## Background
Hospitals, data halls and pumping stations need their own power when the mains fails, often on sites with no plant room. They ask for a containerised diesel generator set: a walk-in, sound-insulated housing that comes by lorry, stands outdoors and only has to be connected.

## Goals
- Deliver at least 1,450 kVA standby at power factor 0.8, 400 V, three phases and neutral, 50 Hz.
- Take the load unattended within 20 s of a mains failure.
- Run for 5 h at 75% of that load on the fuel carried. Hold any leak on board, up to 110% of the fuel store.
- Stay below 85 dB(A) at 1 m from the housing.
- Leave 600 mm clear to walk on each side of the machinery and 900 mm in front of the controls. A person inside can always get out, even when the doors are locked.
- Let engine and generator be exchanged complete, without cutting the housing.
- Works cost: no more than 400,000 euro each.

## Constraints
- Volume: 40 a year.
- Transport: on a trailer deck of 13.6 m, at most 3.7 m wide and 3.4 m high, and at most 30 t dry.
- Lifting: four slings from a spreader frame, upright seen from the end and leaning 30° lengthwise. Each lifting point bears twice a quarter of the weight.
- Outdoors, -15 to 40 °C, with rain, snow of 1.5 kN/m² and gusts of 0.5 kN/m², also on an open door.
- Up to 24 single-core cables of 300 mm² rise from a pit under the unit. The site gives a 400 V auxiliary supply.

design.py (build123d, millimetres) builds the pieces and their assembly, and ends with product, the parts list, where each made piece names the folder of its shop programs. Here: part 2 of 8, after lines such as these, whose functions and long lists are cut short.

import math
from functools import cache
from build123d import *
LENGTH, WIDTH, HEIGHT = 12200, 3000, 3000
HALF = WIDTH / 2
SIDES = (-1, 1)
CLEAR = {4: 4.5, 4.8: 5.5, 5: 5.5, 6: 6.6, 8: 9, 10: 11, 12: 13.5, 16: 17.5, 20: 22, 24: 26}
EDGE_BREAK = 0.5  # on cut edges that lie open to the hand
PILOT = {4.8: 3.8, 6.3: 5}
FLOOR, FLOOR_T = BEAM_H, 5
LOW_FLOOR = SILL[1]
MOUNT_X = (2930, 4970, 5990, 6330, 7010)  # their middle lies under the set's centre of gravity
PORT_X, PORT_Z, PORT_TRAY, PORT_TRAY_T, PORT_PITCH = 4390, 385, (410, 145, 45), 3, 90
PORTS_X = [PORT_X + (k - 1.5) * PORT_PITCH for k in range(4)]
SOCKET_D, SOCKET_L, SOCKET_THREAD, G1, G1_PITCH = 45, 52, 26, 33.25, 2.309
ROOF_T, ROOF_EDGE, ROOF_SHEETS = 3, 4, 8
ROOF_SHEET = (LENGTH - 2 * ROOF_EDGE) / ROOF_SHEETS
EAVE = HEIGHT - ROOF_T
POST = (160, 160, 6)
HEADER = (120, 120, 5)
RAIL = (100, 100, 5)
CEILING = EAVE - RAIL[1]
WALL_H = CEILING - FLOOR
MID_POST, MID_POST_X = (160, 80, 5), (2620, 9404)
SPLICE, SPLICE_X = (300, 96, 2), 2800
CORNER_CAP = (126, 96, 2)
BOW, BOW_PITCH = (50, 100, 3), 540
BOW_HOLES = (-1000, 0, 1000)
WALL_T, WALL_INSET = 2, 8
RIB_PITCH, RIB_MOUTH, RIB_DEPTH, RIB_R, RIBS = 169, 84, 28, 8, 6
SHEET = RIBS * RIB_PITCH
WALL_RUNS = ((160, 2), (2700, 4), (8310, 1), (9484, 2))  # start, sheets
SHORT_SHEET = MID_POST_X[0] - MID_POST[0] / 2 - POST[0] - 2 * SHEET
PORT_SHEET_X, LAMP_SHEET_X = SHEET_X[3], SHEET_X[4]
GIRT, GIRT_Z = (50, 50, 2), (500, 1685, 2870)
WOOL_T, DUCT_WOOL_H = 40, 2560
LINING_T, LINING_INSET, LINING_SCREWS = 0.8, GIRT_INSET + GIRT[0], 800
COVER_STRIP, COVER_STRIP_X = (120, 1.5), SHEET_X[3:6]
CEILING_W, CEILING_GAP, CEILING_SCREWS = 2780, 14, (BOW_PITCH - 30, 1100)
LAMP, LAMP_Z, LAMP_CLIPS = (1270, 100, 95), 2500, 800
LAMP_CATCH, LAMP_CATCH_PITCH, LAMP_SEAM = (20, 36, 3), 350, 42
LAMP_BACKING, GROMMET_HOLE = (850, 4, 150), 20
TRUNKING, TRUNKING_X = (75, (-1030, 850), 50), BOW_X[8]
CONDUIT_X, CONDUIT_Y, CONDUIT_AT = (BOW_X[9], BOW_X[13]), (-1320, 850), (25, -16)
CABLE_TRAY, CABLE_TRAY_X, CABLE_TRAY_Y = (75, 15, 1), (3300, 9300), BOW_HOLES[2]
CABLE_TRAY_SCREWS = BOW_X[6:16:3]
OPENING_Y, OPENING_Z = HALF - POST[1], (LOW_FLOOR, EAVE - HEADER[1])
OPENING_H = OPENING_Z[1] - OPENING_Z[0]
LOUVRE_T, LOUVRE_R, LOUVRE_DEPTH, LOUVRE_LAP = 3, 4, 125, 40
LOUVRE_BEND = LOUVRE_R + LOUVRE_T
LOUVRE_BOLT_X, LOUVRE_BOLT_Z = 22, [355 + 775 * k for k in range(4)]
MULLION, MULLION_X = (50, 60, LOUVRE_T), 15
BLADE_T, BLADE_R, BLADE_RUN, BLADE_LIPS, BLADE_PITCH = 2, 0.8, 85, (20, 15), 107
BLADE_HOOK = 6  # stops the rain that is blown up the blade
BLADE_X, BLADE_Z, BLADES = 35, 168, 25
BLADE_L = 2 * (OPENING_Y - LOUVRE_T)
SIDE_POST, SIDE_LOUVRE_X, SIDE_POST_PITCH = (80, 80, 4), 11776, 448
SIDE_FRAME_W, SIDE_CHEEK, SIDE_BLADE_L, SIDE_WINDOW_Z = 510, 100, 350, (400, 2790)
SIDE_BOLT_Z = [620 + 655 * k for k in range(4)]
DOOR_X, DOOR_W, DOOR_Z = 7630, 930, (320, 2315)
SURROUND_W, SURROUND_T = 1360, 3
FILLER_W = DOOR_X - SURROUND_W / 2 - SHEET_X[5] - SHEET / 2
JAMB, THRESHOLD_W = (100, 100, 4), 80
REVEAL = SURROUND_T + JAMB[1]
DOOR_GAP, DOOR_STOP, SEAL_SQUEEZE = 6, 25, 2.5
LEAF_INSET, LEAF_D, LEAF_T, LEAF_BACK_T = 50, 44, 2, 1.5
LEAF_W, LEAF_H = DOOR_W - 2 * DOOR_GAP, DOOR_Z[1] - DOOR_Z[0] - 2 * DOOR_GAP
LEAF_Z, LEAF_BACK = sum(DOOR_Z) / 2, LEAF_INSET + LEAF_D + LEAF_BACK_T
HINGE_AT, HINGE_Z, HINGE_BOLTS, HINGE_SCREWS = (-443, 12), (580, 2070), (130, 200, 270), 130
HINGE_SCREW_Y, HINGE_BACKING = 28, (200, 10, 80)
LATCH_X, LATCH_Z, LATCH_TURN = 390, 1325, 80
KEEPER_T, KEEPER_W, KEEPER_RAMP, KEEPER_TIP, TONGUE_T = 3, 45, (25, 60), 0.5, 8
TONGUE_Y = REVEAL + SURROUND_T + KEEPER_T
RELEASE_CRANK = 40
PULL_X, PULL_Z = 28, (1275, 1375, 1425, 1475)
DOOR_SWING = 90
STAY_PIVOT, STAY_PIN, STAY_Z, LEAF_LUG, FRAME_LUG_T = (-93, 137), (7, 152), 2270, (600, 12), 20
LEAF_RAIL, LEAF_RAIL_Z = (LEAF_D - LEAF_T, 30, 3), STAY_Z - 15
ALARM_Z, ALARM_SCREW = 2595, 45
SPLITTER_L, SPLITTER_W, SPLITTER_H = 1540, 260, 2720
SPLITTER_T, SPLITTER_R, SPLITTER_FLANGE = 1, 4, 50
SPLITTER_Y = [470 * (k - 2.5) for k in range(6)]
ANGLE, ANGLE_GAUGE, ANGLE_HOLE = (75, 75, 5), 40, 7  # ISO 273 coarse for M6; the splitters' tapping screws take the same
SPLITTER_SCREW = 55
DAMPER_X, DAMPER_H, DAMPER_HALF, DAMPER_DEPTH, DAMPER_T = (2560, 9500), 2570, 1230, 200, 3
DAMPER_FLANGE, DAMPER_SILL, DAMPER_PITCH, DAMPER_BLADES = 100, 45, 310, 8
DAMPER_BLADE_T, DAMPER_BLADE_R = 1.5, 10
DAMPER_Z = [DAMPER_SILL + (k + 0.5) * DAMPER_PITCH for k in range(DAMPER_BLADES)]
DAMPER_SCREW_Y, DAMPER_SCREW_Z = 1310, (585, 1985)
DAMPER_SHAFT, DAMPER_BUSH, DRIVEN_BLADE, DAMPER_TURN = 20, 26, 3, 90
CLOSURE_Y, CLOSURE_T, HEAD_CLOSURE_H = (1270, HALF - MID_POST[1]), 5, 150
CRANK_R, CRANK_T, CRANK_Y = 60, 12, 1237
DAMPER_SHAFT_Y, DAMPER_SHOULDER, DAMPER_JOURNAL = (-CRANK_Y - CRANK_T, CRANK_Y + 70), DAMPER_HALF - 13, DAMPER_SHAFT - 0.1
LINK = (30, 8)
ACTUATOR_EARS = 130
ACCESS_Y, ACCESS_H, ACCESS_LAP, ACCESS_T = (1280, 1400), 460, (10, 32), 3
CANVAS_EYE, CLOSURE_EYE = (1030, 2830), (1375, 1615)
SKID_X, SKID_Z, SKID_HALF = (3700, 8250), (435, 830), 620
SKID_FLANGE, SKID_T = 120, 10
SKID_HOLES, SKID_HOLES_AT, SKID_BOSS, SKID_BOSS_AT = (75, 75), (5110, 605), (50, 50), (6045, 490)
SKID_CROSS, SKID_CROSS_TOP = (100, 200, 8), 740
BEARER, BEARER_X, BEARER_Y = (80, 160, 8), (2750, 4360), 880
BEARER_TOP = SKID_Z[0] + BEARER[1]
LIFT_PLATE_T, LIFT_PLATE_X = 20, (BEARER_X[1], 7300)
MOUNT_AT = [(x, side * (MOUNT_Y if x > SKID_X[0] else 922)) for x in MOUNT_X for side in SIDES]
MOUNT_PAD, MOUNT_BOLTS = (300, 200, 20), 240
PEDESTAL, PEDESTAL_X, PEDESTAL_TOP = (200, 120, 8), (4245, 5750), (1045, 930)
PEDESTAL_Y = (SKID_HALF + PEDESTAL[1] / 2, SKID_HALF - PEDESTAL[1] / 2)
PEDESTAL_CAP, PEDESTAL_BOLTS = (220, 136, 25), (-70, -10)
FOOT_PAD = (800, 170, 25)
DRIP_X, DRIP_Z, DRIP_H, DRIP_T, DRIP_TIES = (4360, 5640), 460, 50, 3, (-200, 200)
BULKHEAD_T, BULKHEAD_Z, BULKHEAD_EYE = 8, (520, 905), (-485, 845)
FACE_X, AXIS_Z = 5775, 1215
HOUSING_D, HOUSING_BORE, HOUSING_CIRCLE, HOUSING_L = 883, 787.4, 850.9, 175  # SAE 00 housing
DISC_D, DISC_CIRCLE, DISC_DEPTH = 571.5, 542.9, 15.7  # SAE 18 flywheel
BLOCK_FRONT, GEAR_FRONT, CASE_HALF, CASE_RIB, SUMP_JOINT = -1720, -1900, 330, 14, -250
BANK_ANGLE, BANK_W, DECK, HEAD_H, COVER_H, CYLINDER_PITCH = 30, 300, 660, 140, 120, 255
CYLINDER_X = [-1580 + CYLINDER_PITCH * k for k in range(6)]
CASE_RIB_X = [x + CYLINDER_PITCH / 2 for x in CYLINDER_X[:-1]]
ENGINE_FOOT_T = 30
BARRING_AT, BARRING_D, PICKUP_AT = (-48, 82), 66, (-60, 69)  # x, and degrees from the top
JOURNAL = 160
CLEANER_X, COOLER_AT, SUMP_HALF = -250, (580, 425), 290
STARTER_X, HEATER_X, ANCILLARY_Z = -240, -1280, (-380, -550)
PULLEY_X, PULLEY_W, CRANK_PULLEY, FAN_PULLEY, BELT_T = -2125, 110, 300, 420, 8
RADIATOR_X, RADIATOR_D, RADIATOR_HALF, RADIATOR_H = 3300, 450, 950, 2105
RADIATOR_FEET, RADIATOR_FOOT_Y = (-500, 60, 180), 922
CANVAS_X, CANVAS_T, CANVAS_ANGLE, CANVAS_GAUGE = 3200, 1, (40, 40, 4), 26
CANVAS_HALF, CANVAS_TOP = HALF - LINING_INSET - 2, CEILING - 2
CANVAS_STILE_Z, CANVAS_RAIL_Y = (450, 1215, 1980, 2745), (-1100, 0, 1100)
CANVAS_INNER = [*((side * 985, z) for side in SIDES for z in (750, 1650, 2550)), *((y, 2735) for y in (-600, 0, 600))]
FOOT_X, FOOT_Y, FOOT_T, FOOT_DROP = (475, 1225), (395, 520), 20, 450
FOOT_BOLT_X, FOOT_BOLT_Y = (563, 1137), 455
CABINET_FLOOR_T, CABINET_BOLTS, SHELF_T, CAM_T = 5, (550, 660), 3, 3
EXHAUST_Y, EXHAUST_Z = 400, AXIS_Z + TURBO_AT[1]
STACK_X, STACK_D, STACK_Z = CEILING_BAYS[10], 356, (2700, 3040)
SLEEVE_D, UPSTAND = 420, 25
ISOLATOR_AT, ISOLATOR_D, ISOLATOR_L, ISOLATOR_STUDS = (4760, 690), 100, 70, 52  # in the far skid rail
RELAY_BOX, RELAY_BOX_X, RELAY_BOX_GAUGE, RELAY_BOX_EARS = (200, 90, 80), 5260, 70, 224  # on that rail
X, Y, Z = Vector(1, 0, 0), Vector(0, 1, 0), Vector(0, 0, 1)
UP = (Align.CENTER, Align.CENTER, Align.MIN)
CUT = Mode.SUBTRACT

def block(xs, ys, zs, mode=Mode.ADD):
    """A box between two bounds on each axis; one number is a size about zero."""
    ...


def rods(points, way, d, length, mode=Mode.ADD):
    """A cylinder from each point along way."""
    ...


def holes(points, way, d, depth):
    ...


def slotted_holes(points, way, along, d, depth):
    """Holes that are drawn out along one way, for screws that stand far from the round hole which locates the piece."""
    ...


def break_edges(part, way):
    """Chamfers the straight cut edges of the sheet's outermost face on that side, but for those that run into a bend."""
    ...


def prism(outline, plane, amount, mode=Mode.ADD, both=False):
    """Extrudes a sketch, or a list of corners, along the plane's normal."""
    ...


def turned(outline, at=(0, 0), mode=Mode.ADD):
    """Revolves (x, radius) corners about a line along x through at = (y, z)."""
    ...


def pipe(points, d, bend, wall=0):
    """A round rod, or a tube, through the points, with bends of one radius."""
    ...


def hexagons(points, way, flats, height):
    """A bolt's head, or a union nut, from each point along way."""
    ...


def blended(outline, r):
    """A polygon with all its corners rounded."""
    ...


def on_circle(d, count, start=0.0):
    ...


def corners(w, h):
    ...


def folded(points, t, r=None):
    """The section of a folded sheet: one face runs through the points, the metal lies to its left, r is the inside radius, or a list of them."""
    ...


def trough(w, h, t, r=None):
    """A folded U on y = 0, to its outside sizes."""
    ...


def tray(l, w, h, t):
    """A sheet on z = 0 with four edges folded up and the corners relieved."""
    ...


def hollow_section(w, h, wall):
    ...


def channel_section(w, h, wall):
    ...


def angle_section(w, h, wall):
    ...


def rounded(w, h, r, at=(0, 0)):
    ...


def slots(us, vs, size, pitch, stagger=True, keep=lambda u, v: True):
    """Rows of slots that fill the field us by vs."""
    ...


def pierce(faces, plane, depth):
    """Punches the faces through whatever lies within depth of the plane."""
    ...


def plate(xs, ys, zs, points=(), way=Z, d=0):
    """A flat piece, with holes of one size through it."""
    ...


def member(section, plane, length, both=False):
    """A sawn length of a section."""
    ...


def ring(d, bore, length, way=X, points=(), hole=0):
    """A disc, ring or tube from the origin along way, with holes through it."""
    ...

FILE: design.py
def port_tray_sheet():
    with BuildPart() as part:
        add(tray(*PORT_TRAY, PORT_TRAY_T))
        holes([(x - PORT_X, PORT_Z - FLOOR - PORT_TRAY[1] / 2, 0) for x in PORTS_X], Z, SOCKET_D + 0.3, PORT_TRAY_T)
    return part.part


@cache
def make_port_tray():
    with BuildPart() as part:
        add(port_tray_sheet())
        chamfer(part.edges().group_by(Axis.Z)[-1], EDGE_BREAK)
    return part.part


# ---------------------------------------------------------------- frame, walls and roof


@cache
def make_right_corner_post():
    with BuildPart() as part:
        prism(hollow_section(*POST), Plane.XY, EAVE - FLOOR)
        holes([(LOUVRE_BOLT_X - POST[0] / 2, 0, z - FLOOR) for z in LOUVRE_BOLT_Z], Y, 8, POST[1])
    return part.part


@cache
def make_left_corner_post():
    with BuildPart() as part:
        mirror(make_right_corner_post(), Plane.XZ)
    return part.part


@cache
def make_mid_post():
    return member(hollow_section(*MID_POST), Plane.XY, WALL_H)


@cache
def make_louvre_post():
    with BuildPart() as part:
        prism(hollow_section(*SIDE_POST), Plane.XY, WALL_H)
        holes([(0, 0, z - FLOOR) for z in SIDE_BOLT_Z], -Y, 8, SIDE_POST[1])
    return part.part


@cache
def make_end_header():
    return member(hollow_section(*HEADER), Plane.XZ, 2 * OPENING_Y, both=True)


@cache
def make_long_top_rail():
    return member(hollow_section(*RAIL), Plane.YZ, DOOR_X + SURROUND_W / 2 - POST[0])


@cache
def make_short_top_rail():
    return member(hollow_section(*RAIL), Plane.YZ, LENGTH - POST[0] - DOOR_X - SURROUND_W / 2)


@cache
def make_rail_cover():
    return plate(SPLICE[0], (-SPLICE[2], 0), SPLICE[1], [(0, 0, 0)], Y, 12)  # the hole takes a plug weld


@cache
def make_corner_cover():
    return plate(CORNER_CAP[0], (-CORNER_CAP[2], 0), CORNER_CAP[1], [(0, 0, 0)], Y, 12)


@cache
def make_roof_bow():
    with BuildPart() as part:
        prism(hollow_section(*BOW), Plane.XZ, HALF - RAIL[0], both=True)
        holes([(0, y, 0) for y in BOW_HOLES], -Z, 6, BOW[1])
        holes([(side * (BOW_PITCH - CEILING_SCREWS[0]) / 2, k * CEILING_SCREWS[1], 0) for side in SIDES for k in SIDES], -Z, 5, BOW[1])
    return part.part


def ribbed(width, ribs):
    """A wall sheet with its crests on y = 0 and its ribs folded inward."""
    points = [(-width / 2, 0)]
    for k in range(ribs):
        x, half = (k + 0.5) * RIB_PITCH - width / 2, RIB_MOUTH / 2
        points += [(x - half, 0), (x - half + RIB_DEPTH, RIB_DEPTH), (x + half - RIB_DEPTH, RIB_DEPTH), (x + half, 0)]
    return member(folded([*points, (width / 2, 0)], WALL_T, RIB_R), Plane.XY, WALL_H)


@cache
def make_wall_sheet():
    return ribbed(SHEET, RIBS)


@cache
def make_short_wall_sheet():
    return ribbed(SHORT_SHEET, 2)


@cache
def make_port_wall_sheet():
    with BuildPart() as part:
        add(make_wall_sheet())
        with Locations((PORT_X - PORT_SHEET_X, 0, PORT_TRAY[1] / 2)):
            Box(PORT_TRAY[0] + 0.4, 4 * RIB_DEPTH, PORT_TRAY[1], mode=CUT)
    return part.part


@cache
def make_filler_strip():
    return plate(FILLER_W, (0, WALL_T), (0, WALL_H))


@cache
def make_roof_sheet():
    with BuildPart() as part:
        block(ROOF_SHEET, WIDTH - 2 * ROOF_EDGE, (0, ROOF_T))
        break_edges(part, Z)
    return part.part


def roof_x(k):
    return ROOF_EDGE + (k + 0.5) * ROOF_SHEET


@cache
def make_stack_roof_sheet():
    with BuildPart() as part:
        add(make_roof_sheet())
        holes([(STACK_X - roof_x(5), EXHAUST_Y, 0)], Z, SLEEVE_D + 0.4, ROOF_T)
    return part.part


@cache
def make_roof_sleeve():
    return ring(SLEEVE_D, SLEEVE_D - 2 * ROOF_T, HEIGHT + UPSTAND - CEILING, Z)


# ---------------------------------------------------------------- lining and fittings of the room


def girt(sheets):
    with BuildPart() as part:
        prism(hollow_section(*GIRT), Plane.YZ, sheets * SHEET / 2 - 2, both=True)
        holes([((k - (sheets - 1) / 2) * SHEET + side * LINING_SCREWS / 2, 0, 0) for k in range(sheets) for side in SIDES], Y, PILOT[4.8], GIRT[0])
    return part.part


@cache
def make_long_girt():
    return girt(WALL_RUNS[1][1])


@cache
def make_short_girt():
    return girt(WALL_RUNS[2][1])


@cache
def make_wall_wool(run, height=GIRT_Z[1] - GIRT_Z[0] - GIRT[1]):
    return plate(WALL_RUNS[run][1] * SHEET - 4, (0, WOOL_T), height)


def lining_screws():
    return [(side * LINING_SCREWS / 2, LINING_T, z - FLOOR) for side in SIDES for z in GIRT_Z]


@cache
def make_wall_lining():
    return plate(SHEET - 4, (0, LINING_T), (0, WALL_H - 2), lining_screws(), Y, CLEAR[4.8])  # the stock's perforation is left out


@cache
def make_port_lining():
    with BuildPart() as part:
        add(make_wall_lining())
        holes([(x - PORT_SHEET_X, 0, PORT_Z - FLOOR) for x in PORTS_X], Y, SOCKET_D + 5, LINING_T)
        with Locations(*((x - PORT_SHEET_X, LINING_T / 2, 0) for x in PORTS_X[2:])):
            Box(SOCKET_D + 5, LINING_T, PORT_Z - FLOOR, align=UP, mode=CUT)  # it goes over the welded bends
    return part.part


def lamp_screws():
    return [(side * LAMP_CLIPS / 2, 0, side * (LAMP[1] / 2 + 12)) for side in SIDES]


@cache
def make_lamp_lining():
    with BuildPart() as part:
        add(make_wall_lining())
        holes([(x, 0, z + LAMP_Z - FLOOR) for x, _, z in lamp_screws()], Y, CLEAR[5], LINING_T)
    return part.part


@cache
def make_cover_strip():
    """It lies along the linings' middle row of screws."""
    screws = [(x - LAMP_SHEET_X + side * LINING_SCREWS / 2, 0, 0) for x in COVER_STRIP_X for side in SIDES]
    return plate(2 * SHEET + LINING_SCREWS + COVER_STRIP[0], (0, COVER_STRIP[1]), COVER_STRIP[0], screws, Y, CLEAR[5])


def on_strip(side, x, z):
    return COVER_STRIP[1] * (side < 0 and x in COVER_STRIP_X and FLOOR + z == GIRT_Z[1])


@cache
def make_lamp_backing():
    return plate(LAMP_BACKING[0], (-LAMP_BACKING[1], 0), LAMP_BACKING[2], lamp_screws(), Y, 5)


@cache
def make_grommet(panel, lip=2.5, hole=GROMMET_HOLE):
    with BuildPart() as part:
        rods([(0, 0, 0)], Z, hole + 5, 2)
        rods([(0, 0, -panel)], -Z, hole + 2 * lip, 2)
        rods([(0, 0, 0)], -Z, hole, panel)
        holes([(0, 0, 2)], -Z, hole - 5, panel + 4)
    return part.part


@cache
def make_lamp():
    with BuildPart() as part:
        block(LAMP[0], (0, LAMP[2]), LAMP[1])
        fillet(part.edges().group_by(Axis.Y)[-1] + part.edges().filter_by(Axis.Y), 35)
        prism(rounded(LAMP[0] + 3, LAMP[1] + 3, 36.5), Plane.XZ.offset(-LAMP_SEAM - 8), 3)  # rim of the diffuser, and its catches
        with Locations(Plane.XZ.offset(-LAMP_SEAM)), GridLocations(LAMP_CATCH_PITCH, LAMP[1] + LAMP_CATCH[2], 4, 2):
            Box(LAMP_CATCH[0], LAMP_CATCH[2], LAMP_CATCH[1])
        for x, _, z in lamp_screws():
            block((x - 12, x + 12), (0, 2), (0, 1.2 * z))
        holes(lamp_screws()[:1], Y, CLEAR[5], 2)
        slotted_holes(lamp_screws()[1:], Y, X, CLEAR[5], 2)
    return part.part


def ceiling_screws():
    return [(side * CEILING_SCREWS[0] / 2, k * CEILING_SCREWS[1], -LINING_T) for side in SIDES for k in SIDES]


@cache
def make_ceiling_panel():
    with BuildPart() as part:
        block(BOW_PITCH - CEILING_GAP, CEILING_W, (-LINING_T, 0))  # the stock's perforation is left out
        holes(ceiling_screws()[::2], Z, CLEAR[5], LINING_T)
        slotted_holes(ceiling_screws()[1::2], Z, Y, CLEAR[5], LINING_T)
    return part.part


@cache
def make_stack_ceiling_panel():
    with BuildPart() as part:
        add(make_ceiling_panel())
        holes([(0, EXHAUST_Y, 0)], -Z, SLEEVE_D - 2 * ROOF_T, LINING_T)
    return part.part


@cache
def make_roof_wool():
    return plate(BOW_PITCH - BOW[0], CEILING_W, (0, 75))


@cache
def make_stack_roof_wool():
    with BuildPart() as part:
        add(make_roof_wool())
        holes([(0, EXHAUST_Y, 0)], Z, SLEEVE_D + 2, BOW[1])
    return part.part


@cache
def make_trunking():
    w, length, h = TRUNKING
    with BuildPart() as part:
        block(w, length, (-h, 0))
        block(w - 3, length, (1.5 - h, -1.5), CUT)
        holes([(0, BOW_HOLES[0], 0)], -Z, CLEAR[6], 2)
        slotted_holes([(0, BOW_HOLES[1], 0)], -Z, Y, CLEAR[6], 2)
        holes([(0, y, -h) for y in BOW_HOLES[:2]], Z, 25, 2)
    return part.part


@cache
def make_conduit():
    (x, z), (start, end) = CONDUIT_AT, CONDUIT_Y
    with BuildPart() as part:
        rods([(side * x, start, z) for side in SIDES], Y, 20, end - start)
        for y in BOW_HOLES[:2]:
            block(80, (y - 10, y + 10), (-8, 0))
            rods([(side * x, y - 10, z) for side in SIDES], Y, 24, 20)
        holes([(side * x, start, z) for side in SIDES], Y, 17, end - start)
        holes([(0, BOW_HOLES[0], 0)], -Z, CLEAR[6], 8)
        slotted_holes([(0, BOW_HOLES[1], 0)], -Z, Y, CLEAR[6], 8)
    return part.part


@cache
def make_cable_tray():
    start, end = CABLE_TRAY_X
    with BuildPart() as part:
        prism(trough(*CABLE_TRAY), Plane.YZ, end - start)
        pierce([Face.make_rect(25, 7, Plane((x, side * 12, 0))) for x in range(100, end - start, 100) for side in SIDES], Plane.XY, 2)
        for d, mode in ((14, Mode.ADD), (CLEAR[6], CUT)):
            rods([(x - start, 0, 0) for x in CABLE_TRAY_SCREWS], Z, d, CABLE_TRAY[1], mode)
    return part.part


@cache
def make_alarm():
    with BuildPart() as part:
        prism(rounded(108, 108, 25), Plane.XZ, 8)
        rods([(0, -8, 0)], -Y, 76, 25)
        rods([(0, -45, -60)], Z, 50, 115)
        fillet(part.edges().group_by(Axis.Z)[-1], 12)
        holes([(side * ALARM_SCREW, 0, 0) for side in SIDES], -Y, CLEAR[5], 8)
    return part.part


# ---------------------------------------------------------------- louvres


def blade_section():
    """The extruded Z: a drip lip, a slope of 45 degrees and a hooked upstand."""
    (front, back), t, run = BLADE_LIPS, BLADE_T, BLADE_RUN
    knee, top, mitre = front + run, front + run + back, t * math.tan(math.radians(45 / 2))
    hook = [(run + t, top), (run - BLADE_HOOK, top), (run - BLADE_HOOK, top - t), (run, top - t)]
    return blended([(0, 0), (t, 0), (t, front - mitre), (run + t, knee - mitre), *hook, (run, knee), (0, front)], BLADE_R)


def blade(length):
    return member(blade_section(), Plane.XZ, length, both=True)


@cache
def make_end_blade():
    return blade(BLADE_L)


@cache
def make_side_blade():
    return blade(SIDE_BLADE_L)


def louvre_edge():
    """An angle that lines the opening at y = 0 and laps over its edge."""
    return folded([(LOUVRE_DEPTH, 0), (0, 0), (0, LOUVRE_LAP)], LOUVRE_T, LOUVRE_R)


@cache
def make_left_louvre_jamb():
    with BuildPart() as part:
        prism(louvre_edge(), Plane.XY, OPENING_H)
        block((-LOUVRE_T, 0), (LOUVRE_BEND, LOUVRE_LAP), (-LOUVRE_LAP, OPENING_H + LOUVRE_LAP))
        break_edges(part, -X)
        holes([(LOUVRE_BOLT_X, 0, z - LOW_FLOOR) for z in LOUVRE_BOLT_Z], -Y, CLEAR[8], LOUVRE_T)
    return part.part


@cache
def make_right_louvre_jamb():
    with BuildPart() as part:
        mirror(make_left_louvre_jamb(), Plane.XZ)
    return part.part


@cache
def make_louvre_rail():
    with BuildPart() as part:
        prism(louvre_edge(), Plane.XZ, OPENING_Y - LOUVRE_T, both=True)
        block((-LOUVRE_T, 0), 2 * (OPENING_Y + LOUVRE_BEND), (LOUVRE_BEND, LOUVRE_LAP))
        break_edges(part, -X)
    return part.part


@cache
def make_mullion():
    lip, top = BLADE_LIPS[0], BLADE_LIPS[0] + BLADE_RUN
    slit = Face(Wire.make_polygon([(0, 0), (3.5, 0), (3.5, lip - 1.5), (BLADE_RUN, top - 5), (BLADE_RUN, top), (0, lip)]))
    with BuildPart() as part:
        prism(trough(*MULLION, LOUVRE_R), Plane((0, 0, 0), -Y, Z), OPENING_H - 2 * LOUVRE_T)
        pierce([Pos(BLADE_X - MULLION_X, BLADE_Z + k * BLADE_PITCH - LOW_FLOOR - LOUVRE_T) * slit for k in range(BLADES)], Plane.XZ, MULLION[0])  # the blades run through its flanges
    return part.part


def mesh(w, h, rows):
    with BuildPart() as part:
        block((0, 2), w, (0, h))
        step = (h - 3) / rows
        pierce(slots((3 - w / 2, w / 2 - 3), (2, h - 2), (37, step - 3), (40, step), stagger=False), Plane.YZ, 3)  # most cross wires left out
    return part.part


@cache
def make_end_bird_screen():
    return mesh(2 * OPENING_Y, OPENING_H, 5)


@cache
def make_side_bird_screen():
    return mesh(SIDE_BLADE_L + 2 * LOUVRE_T, SIDE_WINDOW_Z[1] - SIDE_WINDOW_Z[0] - 2 * LOUVRE_T, 5)


@cache
def make_side_louvre_frame():
    low, high = (z - FLOOR for z in SIDE_WINDOW_Z)
    half, bend = SIDE_BLADE_L / 2, LOUVRE_BEND
    with BuildPart() as part:
        block(SIDE_FRAME_W, (0, LOUVRE_T), (0, WALL_H))
        block(2 * (half + bend), (0, LOUVRE_T), (low, high), CUT)
        for cheek in ([(-half - 2 * bend, 0), (-half, 0), (-half, SIDE_CHEEK)], [(half, SIDE_CHEEK), (half, 0), (half + 2 * bend, 0)]):
            prism(folded(cheek, LOUVRE_T, LOUVRE_R), Plane.XY.offset(low + LOUVRE_T), high - low - 2 * LOUVRE_T)
        holes([(side * SIDE_POST_PITCH / 2, 0, z - FLOOR) for side in SIDES for z in SIDE_BOLT_Z], Y, CLEAR[8], LOUVRE_T)
        break_edges(part, -Y)
    return part.part


# ---------------------------------------------------------------- doors


@cache
def make_door_surround():
    with BuildPart() as part:
        prism(trough(SURROUND_W, REVEAL, SURROUND_T), Plane.XY, WALL_H)
        block(DOOR_W, (0, SURROUND_T), (0, DOOR_Z[1] - FLOOR), CUT)
        holes([(side * ALARM_SCREW, 0, ALARM_Z - FLOOR) for side in SIDES], Y, 5, SURROUND_T)
        holes([(0, 0, ALARM_Z - FLOOR)], Y, GROMMET_HOLE, SURROUND_T)
        break_edges(part, -Y)
    return part.part


@cache
def make_lock_jamb():
    return member(hollow_section(*JAMB), Plane.XY, WALL_H)


@cache
def make_hinge_jamb():
    with BuildPart() as part:
        add(make_lock_jamb())
        holes([(0, HINGE_SCREW_Y - SURROUND_T - JAMB[1] / 2, z + side * HINGE_SCREWS / 2 - FLOOR) for z in HINGE_Z for side in SIDES], X, 8, JAMB[0])
    return part.part


@cache
def make_door_head():
    return member(hollow_section(*JAMB), Plane.YZ, DOOR_W, both=True)


@cache
def make_threshold():
    return plate(DOOR_W, (0, THRESHOLD_W), (0, DOOR_Z[0] - FLOOR))


@cache
def make_door_bay_lining():
    with BuildPart() as part:
        block(SURROUND_W + 2 * FILLER_W, (0, SURROUND_T), (0, WALL_H - 8))
        block(DOOR_W - 2 * DOOR_STOP, (0, SURROUND_T), (DOOR_Z[0] + DOOR_STOP - FLOOR, DOOR_Z[1] - DOOR_STOP - FLOOR), CUT)
        holes([(0, 0, ALARM_Z - FLOOR)], Y, GROMMET_HOLE, SURROUND_T)
    return part.part


@cache
def make_door_seal():
    with BuildPart() as part:
        block(LEAF_W, (0, REVEAL - LEAF_BACK + SEAL_SQUEEZE), LEAF_H)
        block(LEAF_W - 36, (0, 20), LEAF_H - 36, CUT)
    return part.part


@cache
def make_keeper():
    with BuildPart() as part:
        prism([(0, -30), (KEEPER_T, -30), (KEEPER_T, KEEPER_RAMP[0]), (KEEPER_TIP, KEEPER_RAMP[1]), (0, KEEPER_RAMP[1])], Plane.YZ, KEEPER_W)  # the ramp draws the leaf onto its seal
    return part.part


def leaf_holes(start, depth):
    holes([(LATCH_X, start, LATCH_Z - LEAF_Z)], Y, 31, depth)
    holes([(LATCH_X, start, LATCH_Z + side * 32 - LEAF_Z) for side in SIDES] + [(PULL_X, start, z - LEAF_Z) for z in PULL_Z], Y, CLEAR[6], depth)


@cache
def make_door_leaf():
    with BuildPart() as part:
        add(tray(LEAF_W, LEAF_H, LEAF_D, LEAF_T), rotation=(-90, 0, 0))
        leaf_holes(0, LEAF_T)
        holes([(HINGE_AT[0] + x, 0, z - LEAF_Z) for x in HINGE_BOLTS for z in HINGE_Z], Y, CLEAR[8], LEAF_T)
    return part.part


@cache
def make_hinge_backing():
    return plate(HINGE_BACKING[0], (0, HINGE_BACKING[1]), HINGE_BACKING[2], [(x - HINGE_BOLTS[1], 0, 0) for x in HINGE_BOLTS], Y, 8)


@cache
def make_leaf_rail():
    return member(trough(*LEAF_RAIL), Plane.YZ, LEAF_W - 40, both=True)  # behind the stay's lug, it ties the back sheet to the leaf


@cache
def make_door_wool():
    with BuildPart() as part:
        block(LEAF_W - 40, (0, LEAF_D - LEAF_T), (20 - LEAF_H / 2, LEAF_RAIL_Z - LEAF_Z - 6))
        leaf_holes(0, LEAF_D)
        with Locations(*((HINGE_AT[0] + HINGE_BOLTS[1], 0, z - LEAF_Z) for z in HINGE_Z)):
            Box(220, 30, 100, mode=CUT)
    return part.part


@cache
def make_door_back():
    with BuildPart() as part:
        block(LEAF_W, (0, LEAF_BACK_T), LEAF_H)
        leaf_holes(0, LEAF_BACK_T)
    return part.part


@cache
def make_hinge_base():
    wall = -DOOR_W / 2 - HINGE_AT[0]
    with BuildPart() as part:
        block((wall, wall + 5), (-8, 30), HINGE_SCREWS + 26)
        for side in SIDES:
            block((wall, 0), 16, (side * 25, side * 45))
            rods([(0, 0, side * 25)], Z * side, 26, 20)
        rods([(0, 0, -25)], Z, 12, 50)
        holes([(wall, HINGE_SCREW_Y - HINGE_AT[1], side * HINGE_SCREWS / 2) for side in SIDES], X, CLEAR[8], 5)
    return part.part


@cache
def make_hinge_strap():
    leaf = LEAF_INSET - HINGE_AT[1]
    with BuildPart() as part:
        prism(rounded(270, 90, 8, (165, 0)), Plane.XZ.offset(-leaf), 8)
        prism([(0, -10), (20, -10), (110, leaf - 8), (35, leaf - 8), (0, 10)], Plane.XY, 24.9, both=True)
        rods([(0, 0, -24.9)], Z, 26, 49.8)
        for side in SIDES:
            block((45, 285), (leaf - 13, leaf - 8), (side * 28, side * 38))
        holes([(0, 0, -25)], Z, 12.1, 50)
        holes([(x, leaf, 0) for x in HINGE_BOLTS], -Y, CLEAR[8], 8)
    return part.part


@cache
def make_latch_case():
    with BuildPart() as part:
        prism(rounded(110, 92, 14), Plane.XZ, 25)
        rods([(0, 0, 0)], Y, 30, TONGUE_Y - LEAF_INSET - 0.2)
        holes([(0, -25, 0)], Y, 20.1, 100)
        holes([(0, 0, side * 32) for side in SIDES], -Y, 6, 18)
    return part.part


@cache
def make_latch_lever():
    seat = TONGUE_Y - LEAF_INSET
    with BuildPart() as part:
        with BuildSketch(Plane.XZ.offset(45)):
            with Locations((-130, 0)):
                SlotOverall(330, 56)
        extrude(amount=22)
        fillet(part.edges().group_by(Axis.Y)[0], 8)
        rods([(0, -25, 0)], -Y, 50, 20)
        rods([(0, -25, 0)], Y, 20, 25 + seat)
        block(14, (seat, seat + TONGUE_T - 0.5), 14)
        rods([(0, seat, 0)], Y, 12, TONGUE_T + 14)
    return part.part


@cache
def make_latch_tongue():
    """The long end is cranked off the door as the inside lever, which opens it even when it is locked."""
    with BuildPart() as part:
        prism(folded([(-220, RELEASE_CRANK), (-45 - RELEASE_CRANK, RELEASE_CRANK), (-45, 0), (90, 0)], TONGUE_T), Plane.XY, 18, both=True)
        fillet([e for ends in [part.edges().filter_by(Axis.Y).group_by(Axis.X)] for e in ends[0] + ends[-1]], 16)
        block(14.2, (0, TONGUE_T), 14.2, CUT)
    return part.part


@cache
def make_pull_handle():
    low, high = PULL_Z[0] - LEAF_Z, PULL_Z[-1] - LEAF_Z
    with BuildPart() as part:
        block(30, (0, 12), (low - 20, high + 20))
        pipe([(0, 12, low + 25), (0, 60, low + 25), (0, 60, high - 25), (0, 12, high - 25)], 16, 20)
        holes([(0, 0, z - LEAF_Z) for z in PULL_Z], Y, 6, 12)
    return part.part


def stay_reach(angle):
    """From the stay's pivot on the leaf to the pin on the frame."""
    return Vector(STAY_PIN) - Vector(HINGE_AT) - (Vector(STAY_PIVOT) - Vector(HINGE_AT)).rotate(Axis.Z, -angle)


@cache
def make_door_stay():
    near, far = stay_reach(0).length - 15, stay_reach(DOOR_SWING).length
    with BuildPart() as part:
        with BuildSketch():
            with Locations(((far + 10) / 2, 0)):
                SlotCenterToCenter(far + 10, 30)
            with Locations(((near + far) / 2, 0)):
                SlotCenterToCenter(far - near, 10.3, mode=CUT)
            Circle(10.3 / 2, mode=CUT)
        extrude(amount=LINK[1])
    return part.part


@cache
def make_leaf_stay_lug():
    half, back = LEAF_LUG[0] / 2, LEAF_BACK - STAY_PIVOT[1]
    with BuildPart() as part:
        prism([(-half, back), (half, back), (half, back + 12), (60, back + 30), (18, 16), (-18, 16), (-60, back + 30), (-half, back + 12)], Plane.XY, -LEAF_LUG[1])  # its wings spread the stay's pull over the leaf
        holes([(0, 0, 0)], -Z, 8, LEAF_LUG[1])
    return part.part


@cache
def make_frame_stay_lug():
    with BuildPart() as part:
        wall, top = REVEAL + SURROUND_T - STAY_PIN[1], 45
        prism([(wall, 15), (-16, 15), (-16, 0), (16, 0), (16, top), (wall, top)], Plane.YZ, FRAME_LUG_T / 2, both=True)
        holes([(0, 0, 0)], Z, 8, 20)
    return part.part


@cache
def make_shoulder_screw():
    with BuildPart() as part:
        rods([(0, 0, 0)], -Z, 8, 13)
        rods([(0, 0, 0)], Z, 10, 10)
        rods([(0, 0, 10)], Z, 16, 7)
    return part.part


# ---------------------------------------------------------------- attenuators, dampers and radiator seal


def splitter_screws():
    return (SPLITTER_SCREW, CEILING - LOW_FLOOR - SPLITTER_SCREW)


@cache
def make_splitter_face():
    """Half of a splitter: a perforated face, whose plain margins are folded into one nose and half of each cap."""
    x, y, z, relief = SPLITTER_L / 2, SPLITTER_W / 2, SPLITTER_H / 2, 2 * (SPLITTER_R + SPLITTER_T)
    with BuildPart() as part:
        prism(folded([(SPLITTER_FLANGE - x, y - SPLITTER_T), (-x, y - SPLITTER_T), (-x, -y), (x - relief, -y)], SPLITTER_T, SPLITTER_R), Plane.XY, z - relief, both=True)  # the stock's perforation is left out
        prism(folded([(0, z), (-y, z), (-y, -z), (0, -z)], SPLITTER_T, SPLITTER_R), Plane.YZ, x - relief, both=True)
        holes([(-x, 0, height - z) for height in splitter_screws()], X, PILOT[6.3], SPLITTER_T)
    return part.part


@cache
def make_splitter_wool():
    with BuildPart() as part:
        block(SPLITTER_L - 2 * SPLITTER_T, SPLITTER_W - 4 * SPLITTER_T, SPLITTER_H - 2 * SPLITTER_T)
        chamfer(part.edges(), SPLITTER_R)
        for side in SIDES:
            holes([(side * SPLITTER_L / 2, 0, z - SPLITTER_H / 2) for z in splitter_screws()], -X * side, 8, 20)
    return part.part


@cache
def make_splitter_angle():
    with BuildPart() as part:
        prism(angle_section(*ANGLE), Plane.XZ, OPENING_Y - 15, both=True)
        holes([(ANGLE_GAUGE, y, 0) for y in BOW_HOLES], Z, ANGLE_HOLE, ANGLE[2])
        holes([(0, y, SPLITTER_SCREW) for y in SPLITTER_Y], X, ANGLE_HOLE, ANGLE[2])
    return part.part


@cache
def make_splitter_stop():
    return member(angle_section(*ANGLE), Plane.XZ, 2 * (OPENING_Y - 15), both=True)


@cache
def make_damper_closure():
    return plate(CLOSURE_T, (0, CLOSURE_Y[1] - CLOSURE_Y[0]), (0, WALL_H), [(0, DAMPER_SCREW_Y - CLOSURE_Y[0], z) for z in DAMPER_SCREW_Z], X, 6)


def access_screws(x, y=0, z=0):
    return [(x, y, z + side * (ACCESS_H + ACCESS_LAP[1]) / 2) for side in SIDES]


@cache
def make_actuator_closure():
    """The actuator is changed from the room, through its window."""
    y, z = sum(ACCESS_Y) / 2 - CLOSURE_Y[0], DAMPER_H / 2
    with BuildPart() as part:
        add(make_damper_closure())
        prism(rounded(ACCESS_Y[1] - ACCESS_Y[0], ACCESS_H, 10, (y, z)), Plane.YZ, CLOSURE_T, CUT, both=True)
        holes(access_screws(-CLOSURE_T, y, z), X, 6, 2 * CLOSURE_T)
        holes([(-CLOSURE_T, CLOSURE_EYE[0] - CLOSURE_Y[0], CLOSURE_EYE[1])], X, GROMMET_HOLE, 2 * CLOSURE_T)
    return part.part


@cache
def make_actuator_cover():
    return plate((0, ACCESS_T), ACCESS_Y[1] - ACCESS_Y[0] + 2 * ACCESS_LAP[0], ACCESS_H + 2 * ACCESS_LAP[1], access_screws(0), X, CLEAR[6])


@cache
def make_head_closure():
    return plate(CLOSURE_T, 2 * CLOSURE_Y[0], (-HEAD_CLOSURE_H, 0))


@cache
def make_damper_stile():
    middle = DAMPER_H / 2
    with BuildPart() as part:
        prism(trough(DAMPER_DEPTH, DAMPER_FLANGE, DAMPER_T), Plane.XY, middle, both=True)
        holes([(0, 0, z - middle) for z in DAMPER_Z], Y, DAMPER_BUSH, DAMPER_T)
        holes([(side * ACTUATOR_EARS / 2, 0, 0) for side in SIDES], Y, 6, DAMPER_T)
        block((0, DAMPER_DEPTH), (ACCESS_Y[0] - DAMPER_HALF, DAMPER_FLANGE), ACCESS_H, CUT)
        for way, d in ((X, CLEAR[6]), (-X, 20)):  # a socket passes the outer flange
            holes([(0, DAMPER_SCREW_Y - DAMPER_HALF, z - middle) for z in DAMPER_SCREW_Z], way, d, DAMPER_DEPTH)
    return part.part


@cache
def make_damper_rail():
    return member(trough(DAMPER_DEPTH, DAMPER_SILL, DAMPER_T), Plane.XZ, 2 * DAMPER_HALF, both=True)

@cache
def make_damper_blade():
    tip, crown = DAMPER_PITCH / 2 - 2, DAMPER_SHAFT / 2
    return member(folded([(-8, tip), (-8, 40), (crown, 15), (crown, -15), (-8, -40), (-8, -tip)], DAMPER_BLADE_T, DAMPER_BLADE_R), Plane.XZ, 2 * DAMPER_HALF - 24, both=True)


@cache
def make_damper_shaft():
    with BuildPart() as part:
        rods([(0, -DAMPER_SHOULDER, 0)], Y, DAMPER_SHAFT, 2 * DAMPER_SHOULDER)
        rods([(0, DAMPER_SHAFT_Y[0], 0)], Y, DAMPER_JOURNAL, DAMPER_SHAFT_Y[1] - DAMPER_SHAFT_Y[0])
    return part.part


@cache
def make_damper_bush():
    with BuildPart() as part:
        rods([(0, 0, 0)], Z, 32, 3)
        rods([(0, 0, 0)], -Z, DAMPER_BUSH, 12)
        holes([(0, 0, 3)], -Z, DAMPER_SHAFT, 15)
    return part.part


@cache
def make_damper_crank():
    with BuildPart() as part:
        with BuildSketch():
            with Locations((CRANK_R / 2, 0)):
                SlotCenterToCenter(CRANK_R, 40)
        extrude(amount=CRANK_T)
        holes([(0, 0, 0)], Z, DAMPER_SHAFT, CRANK_T)
        holes([(CRANK_R, 0, 0)], Z, 8, CRANK_T)
    return part.part


@cache
def make_damper_link():
    return plate(LINK[0], (-LINK[1], 0), (DAMPER_Z[0] - 20, DAMPER_Z[-1] + 20), [(0, 0, z) for z in DAMPER_Z], Y, 10.2)


@cache
def make_actuator_case():
    ear = DAMPER_PITCH / 2
    with BuildPart() as part:
        prism(rounded(100, 250, 20, (0, 75)), Plane.XZ.offset(-6), -60)
        block(ACTUATOR_EARS + 24, (0, 8), (ear - 15, ear + 15))
        holes([(0, 0, 0)], Y, 44.2, 70)
        holes([(side * ACTUATOR_EARS / 2, 0, ear) for side in SIDES], Y, CLEAR[6], 8)
    return part.part


@cache
def make_actuator_clamp():
    return ring(44, DAMPER_JOURNAL, 66, Y)


@cache
def make_canvas_stile():
    middle = (FLOOR + CANVAS_TOP) / 2
    with BuildPart() as part:
        prism(angle_section(*CANVAS_ANGLE), Plane.XY, middle - FLOOR, both=True)
        holes([(0, CANVAS_GAUGE, z - middle) for z in CANVAS_STILE_Z], X, 6, CANVAS_ANGLE[2])
    return part.part


@cache
def make_canvas_rail():
    with BuildPart() as part:
        prism(angle_section(*CANVAS_ANGLE), Plane.XZ, CANVAS_HALF - CANVAS_ANGLE[1], both=True)
        holes([(0, y, CANVAS_GAUGE) for y in CANVAS_RAIL_Y], X, 6, CANVAS_ANGLE[2])
    return part.part


def canvas_screws():
    return [(side * (CANVAS_HALF - CANVAS_GAUGE), z) for side in SIDES for z in CANVAS_STILE_Z] + [(y, z) for y in CANVAS_RAIL_Y for z in (FLOOR + CANVAS_GAUGE, CANVAS_TOP - CANVAS_GAUGE)] + CANVAS_INNER


@cache
def make_radiator_canvas():
    with BuildPart() as part:
        block((0, CANVAS_T), 2 * (CANVAS_HALF - 8), (2, CANVAS_TOP - FLOOR - 6))
        block((0, CANVAS_T), 2 * (RADIATOR_HALF + 12), (SKID_Z[0] - 2 - FLOOR, BEARER_TOP + RADIATOR_H + 5 - FLOOR), CUT)
        holes([(0, y, z - FLOOR) for y, z in canvas_screws()], X, CLEAR[6], CANVAS_T)
        holes([(0, CANVAS_EYE[0], CANVAS_EYE[1] - FLOOR)], X, 6.5, CANVAS_T)
    return part.part


# ---------------------------------------------------------------- skid


def skid_rail():
    h = SKID_Z[1] - SKID_Z[0]
    with BuildPart() as part:
        prism(folded([(SKID_FLANGE, h), (0, h), (0, 0), (SKID_FLANGE, 0)], SKID_T, 12), Plane.YZ, SKID_X[1] - SKID_X[0])
        holes([(x - SKID_X[0], y - SKID_HALF, 0) for x, y in MOUNT_AT[3::2]], Z, CLEAR[20], SKID_T)
    return part.part


@cache
def make_left_skid_rail():
    with BuildPart() as part:
        add(skid_rail())
        holes([(ISOLATOR_AT[0] - SKID_X[0], 0, ISOLATOR_AT[1] - SKID_Z[0])], Y, ISOLATOR_D + 0.4, SKID_T)
        holes([(RELAY_BOX_X + side * RELAY_BOX_EARS / 2 - SKID_X[0], RELAY_BOX_GAUGE, SKID_Z[1] - SKID_Z[0]) for side in SIDES], -Z, 6, SKID_T)
    return part.part


@cache
def make_right_skid_rail():
    with BuildPart() as part:
        mirror(skid_rail(), Plane.XZ)
        holes([(SKID_HOLES_AT[0] - SKID_X[0] + x, 0, SKID_HOLES_AT[1] - SKID_Z[0] + z) for x, z in corners(*SKID_HOLES)], -Y, CLEAR[16], SKID_T)
    return part.part


@cache
def make_skid_boss():
    """It takes the eye bolt by which the set is lashed for transport."""
    return ring(SKID_BOSS[0], 24, SKID_BOSS[1], Z)


@cache
def make_left_radiator_bearer():
    with BuildPart() as part:
        prism(channel_section(*BEARER), Plane.YZ, BEARER_X[1] - BEARER_X[0])
        holes([(MOUNT_X[0] - BEARER_X[0], MOUNT_AT[1][1] - BEARER_Y, 0)], Z, CLEAR[20], BEARER[2])
        holes([(RADIATOR_X + x - BEARER_X[0], RADIATOR_FOOT_Y - BEARER_Y, BEARER[1]) for x in RADIATOR_FEET], -Z, CLEAR[20], BEARER[2])
    return part.part


@cache
def make_right_radiator_bearer():
    with BuildPart() as part:
        mirror(make_left_radiator_bearer(), Plane.XZ)
    return part.part


@cache
def make_bearer_tie():
    return member(channel_section(*BEARER), Plane.XZ, 2 * BEARER_Y, both=True)


@cache
def make_skid_cross_member():
    with BuildPart() as part:
        prism(hollow_section(*SKID_CROSS), Plane.XZ, SKID_HALF, both=True)
        holes([(0, side * CABINET_BOLTS[1] / 2, 0) for side in SIDES], Z, 12, SKID_CROSS[1])
    return part.part


@cache
def make_skid_bulkhead():
    with BuildPart() as part:
        block((0, BULKHEAD_T), 2 * SKID_HALF, BULKHEAD_Z)
        prism(rounded(2 * SUMP_HALF + 40, 220, 40, (0, BULKHEAD_Z[1])), Plane.YZ, BULKHEAD_T, CUT)
        holes([(0, *BULKHEAD_EYE)], X, 70, BULKHEAD_T)  # for the sump's hose
    return part.part


@cache
def make_skid_lifting_plate():
    h, lip = SKID_Z[1] - SKID_Z[0], SKID_FLANGE
    with BuildPart() as part:
        prism([(lip, 0), (362, 0), (362, 365), (265, 440), (lip, 440), (lip, h - SKID_T), (SKID_T + 15, h - SKID_T), (SKID_T, h - SKID_T - 15), (SKID_T, SKID_T + 15), (SKID_T + 15, SKID_T), (lip, SKID_T)], Plane.YZ, LIFT_PLATE_T / 2, both=True)
        holes([(-LIFT_PLATE_T, 300, 310)], X, 64, 2 * LIFT_PLATE_T)
    return part.part


@cache
def make_front_pedestal():
    return member(hollow_section(*PEDESTAL), Plane.XY, PEDESTAL_TOP[0] - PEDESTAL_CAP[2] - SKID_Z[1])


@cache
def make_rear_pedestal():
    return member(hollow_section(*PEDESTAL), Plane.XY, PEDESTAL_TOP[1] - PEDESTAL_CAP[2] - SKID_Z[0] - 30)


@cache
def make_pedestal_cap():
    return plate(*PEDESTAL_CAP[:2], (-PEDESTAL_CAP[2], 0), [(x, 0, 0) for x in PEDESTAL_BOLTS], Z, 20)


@cache
def make_foot_pad():
    return plate(*FOOT_PAD[:2], (0, FOOT_PAD[2]), [(x - sum(FOOT_X) / 2, 0, 0) for x in FOOT_BOLT_X], Z, 24)


@cache
def make_drip_tray():
    length = DRIP_X[1] - DRIP_X[0]
    with BuildPart() as part:
        add(tray(length, 2 * SKID_HALF, DRIP_H, DRIP_T))
        for at in ((y, DRIP_H - down) for y in DRIP_TIES for down in (9, 33)):  # slots for the battery leads' ties
            prism(rounded(20, 6, 2, at), Plane.YZ, length, CUT)
    return part.part


@cache
def make_spring_mount():
    h = SKID_Z[0] - FLOOR - MOUNT_PAD[2]
    with BuildPart() as part:
        prism(rounded(MOUNT_PAD[0] - 10, 180, 30), Plane.XY, 12)
        rods([(0, 0, 0)], Z, 150, 60)
        rods([(0, 0, 50)], Z, 170, h - 50)
        fillet(part.edges().group_by(Axis.Z)[-1], 15)
        rods([(0, 0, h)], Z, 20, 60)
        holes([(side * MOUNT_BOLTS / 2, 0, 0) for side in SIDES], Z, CLEAR[16], 12)
    return part.part


# ---------------------------------------------------------------- engine, bought complete


def housing_bolts(x):
    return [(x, *p) for p in on_circle(HOUSING_CIRCLE, 16, 11.25)]


def disc_bolts(x):
    return [(x, *p) for p in on_circle(DISC_CIRCLE, 6, 7.5)]


def engine_bolts():
    return [(x + dx - FACE_X, side * y, z + ENGINE_FOOT_T - AXIS_Z) for x, y, z in zip(PEDESTAL_X, PEDESTAL_Y, PEDESTAL_TOP) for dx in PEDESTAL_BOLTS for side in SIDES]


def bank(side, x):
    """z up a bank's cylinders, -y outward."""
    return Pos(x, 0, 0) * Rot(0, 0, 90 + 90 * side) * Rot(BANK_ANGLE, 0, 0)


def on_housing(x, angle):
    """z out of the flywheel housing's rim."""
    return Rot(angle, 0, 0) * Pos(x, 0, HOUSING_D / 2)


def gear_case():
    half = [(330, -290), (630, -230), (630, 220), (420, 300), (300, 640)]
    outline = blended(half + [(-y, z) for y, z in reversed(half)], 90)
    seam = outline.wire().offset_2d(-35)
    with BuildPart() as part:
        prism(outline, Plane.YZ.offset(GEAR_FRONT), BLOCK_FRONT - GEAR_FRONT)
        fillet([e for face in part.faces().filter_by(Axis.X) for e in face.edges()], 18)
        prism(Face(outline.wire().offset_2d(8)), Plane.YZ.offset(GEAR_FRONT + 45), 30)  # the cover's flange
        hexagons([(GEAR_FRONT, p.X, p.Y) for p in (seam @ (k / 24) for k in range(24))], -X, 19, 8)
    return part.part


def crankcase_side():
    """What stands out of the side on +y: doors, ribs, camshaft covers and feet."""
    cam, wall = Plane(bank(1, 0) * Plane((0, -BANK_W / 2, DECK - 95), X, -Y).location), Plane.XZ.offset(-CASE_HALF)
    with BuildPart() as part:
        for x in CYLINDER_X:
            prism(rounded(190, 150, 30, (x, 125)), wall, 5 - CASE_RIB)
            prism(rounded(215, 120, 25, (-x, 0)), cam, 8)
        hexagons([(x + u, CASE_HALF, 125 + v) for x in CYLINDER_X for u, v in corners(145, 105)], Y, 16, CASE_RIB)
        for x in CASE_RIB_X:
            prism([(CASE_HALF, SUMP_JOINT), (CASE_HALF + CASE_RIB, SUMP_JOINT + 20), (CASE_HALF + CASE_RIB, 310), (CASE_HALF, 310)], Plane.YZ.offset(x), 20, both=True)
        hexagons([(x, CASE_HALF + CASE_RIB, -208) for x in CASE_RIB_X], Y, 30, 12)  # the main bearings' cross bolts
        for x, y, z in zip(PEDESTAL_X, PEDESTAL_Y, PEDESTAL_TOP):
            z, toe = z - AXIS_Z, z - AXIS_Z + ENGINE_FOOT_T
            with BuildSketch(Plane.YZ.offset(x - FACE_X + sum(PEDESTAL_BOLTS) / 2 - 85)):
                with BuildLine():
                    Polyline((425, z + 170), (300, z + 170), (300, z), (y + 40, z), (y + 40, toe), (y - 25, toe))
                    RadiusArc((y - 25, toe), (425, z + 170), y - 250)
                make_face()
            extrude(amount=145)
        add([filter_head(), thermostat_housing()])
    return part.part


@cache
def make_crankcase():
    length, middle = -HOUSING_L - BLOCK_FRONT, (BLOCK_FRONT - HOUSING_L) / 2
    barring, pickup = (Plane(on_housing(*at)) for at in (BARRING_AT, PICKUP_AT))
    with BuildPart() as part:
        rods([(0, 0, 0)], -X, HOUSING_D, HOUSING_L)
        fillet(part.edges().sort_by(Axis.X)[0], 20)
        block((BLOCK_FRONT, -HOUSING_L), 2 * CASE_HALF, (SUMP_JOINT, 500))
        with Locations(*(bank(side, middle) for side in SIDES)):
            Box(length, BANK_W, DECK, align=UP)
        prism(blended([(300, -630), (460, -630), (460, -330), (425, -150), (335, -150), (335, -280), (300, -340)], 40), Plane.YZ.offset(STARTER_X), 36)  # the starters' gears
        rods([(STARTER_X, 372, -195)], X, 76, 150)
        rods([barring.offset(4).origin], -barring.z_dir, BARRING_D + 16, 20)
        hexagons([pickup.offset(-2).origin], pickup.z_dir, 24, 20)  # speed pick-up
        pipe([(-790, -370, -60), (-770, -395, -20), (-660, -370, 115)], 12, 20)  # dipstick
        with Locations(Plane((-648, -370, 130), z_dir=Y)):
            Torus(20, 4)
        side = crankcase_side()
        add([side, side.mirror(Plane.XZ), gear_case()])
        holes([(0, 0, 0)], -X, HOUSING_BORE, HOUSING_L - 25)
        holes([(0, 0, 0)], -X, JOURNAL + 0.1, -GEAR_FRONT)
        holes([barring.offset(4).origin], -barring.z_dir, BARRING_D - 12, 60)
        holes(housing_bolts(0), -X, 12, 30)
        holes(engine_bolts(), -Z, CLEAR[20], ENGINE_FOOT_T)
    return part.part


@cache
def make_barring_cap():
    with BuildPart() as part:
        rods([(0, 0, 4)], Z, BARRING_D, 6)
        fillet(part.edges().sort_by(Axis.Z)[-1], 3)
        rods([(0, 0, 4)], -Z, BARRING_D - 12, 12)
    return part.part


@cache
def make_crankshaft():
    r, rim, damper = JOURNAL / 2, CRANK_PULLEY / 2, GEAR_FRONT - 0.2
    with BuildPart() as part:
        turned([(PULLEY_X, 0), (PULLEY_X, rim), (PULLEY_X + PULLEY_W, rim), (PULLEY_X + PULLEY_W, r), (-2000, r), (-2000, 205), (-1925, 205), (-1925, r + 20), (damper, r + 20), (damper, r), (25.2 - HOUSING_L, r),
                (25.2 - HOUSING_L, r + 20), (-135, r + 20), (-135, 370), (-100, 370), (-100, 340), (-8, 340), (-8, DISC_D / 2), (-DISC_DEPTH, DISC_D / 2), (-DISC_DEPTH, 240), (-50, 240), (-50, 0)])
        holes(disc_bolts(-DISC_DEPTH), -X, 16, 35)
    return part.part


@cache
def make_sump():
    flange = SUMP_JOINT - 20
    with BuildPart() as part:
        with BuildSketch(Plane.XZ) as outline:
            Polygon((BLOCK_FRONT + 20, flange), (BLOCK_FRONT + 20, -380), (-1380, -400), (-1320, -690), (-230, -690), (-200, flange), align=None)
            fillet(outline.vertices().sort_by(Axis.Y)[:-2], 50)
        extrude(amount=SUMP_HALF, both=True)
        fillet([e for face in part.faces().filter_by(Axis.Y) for e in face.edges() if e.center().Z < flange - 1], 30)
        block((BLOCK_FRONT, -HOUSING_L), 2 * CASE_HALF, (flange, SUMP_JOINT))
        hexagons([(x + u, v, flange) for x in CYLINDER_X for u, v in corners(CYLINDER_PITCH / 2, CASE_HALF + SUMP_HALF)], -Z, 19, 8)
    return part.part


@cache
def cylinder_head():
    with BuildPart() as part:
        prism([(-125, 0), (125, 0), (115, COVER_H), (-95, COVER_H)], Plane.YZ, 110, both=True)  # rocker cover
        fillet([e for e in part.edges() if e.center().Z > 1], 45)
        rods([(side * 60, -120, 0) for side in SIDES], Z, 26, 50)
        rods([(side * 60, -120, 50) for side in SIDES], Z, 16, 8)
        prism(rounded(240, 270, 25), Plane.XY, -HEAD_H)
        rods([(side * 70, -130, -100) for side in SIDES], -Y, 36, 16)
        pipe([(0, -130, -22), (0, -160, -22), (0, -160, -55)], 10, 12)  # the injector's feed
    return part.part


@cache
def make_cylinder_bank():
    with BuildPart() as heads:
        with GridLocations(CYLINDER_PITCH, 0, len(CYLINDER_X), 1):
            add(cylinder_head())
        rods([(-2.7 * CYLINDER_PITCH, -160, -55)], X, 20, 5.4 * CYLINDER_PITCH)  # fuel rail
    with BuildPart() as part:
        with Locations(*(bank(side, sum(CYLINDER_X) / len(CYLINDER_X)) * Pos(0, 0, DECK + HEAD_H) for side in SIDES)):
            add(heads.part)
    return part.part
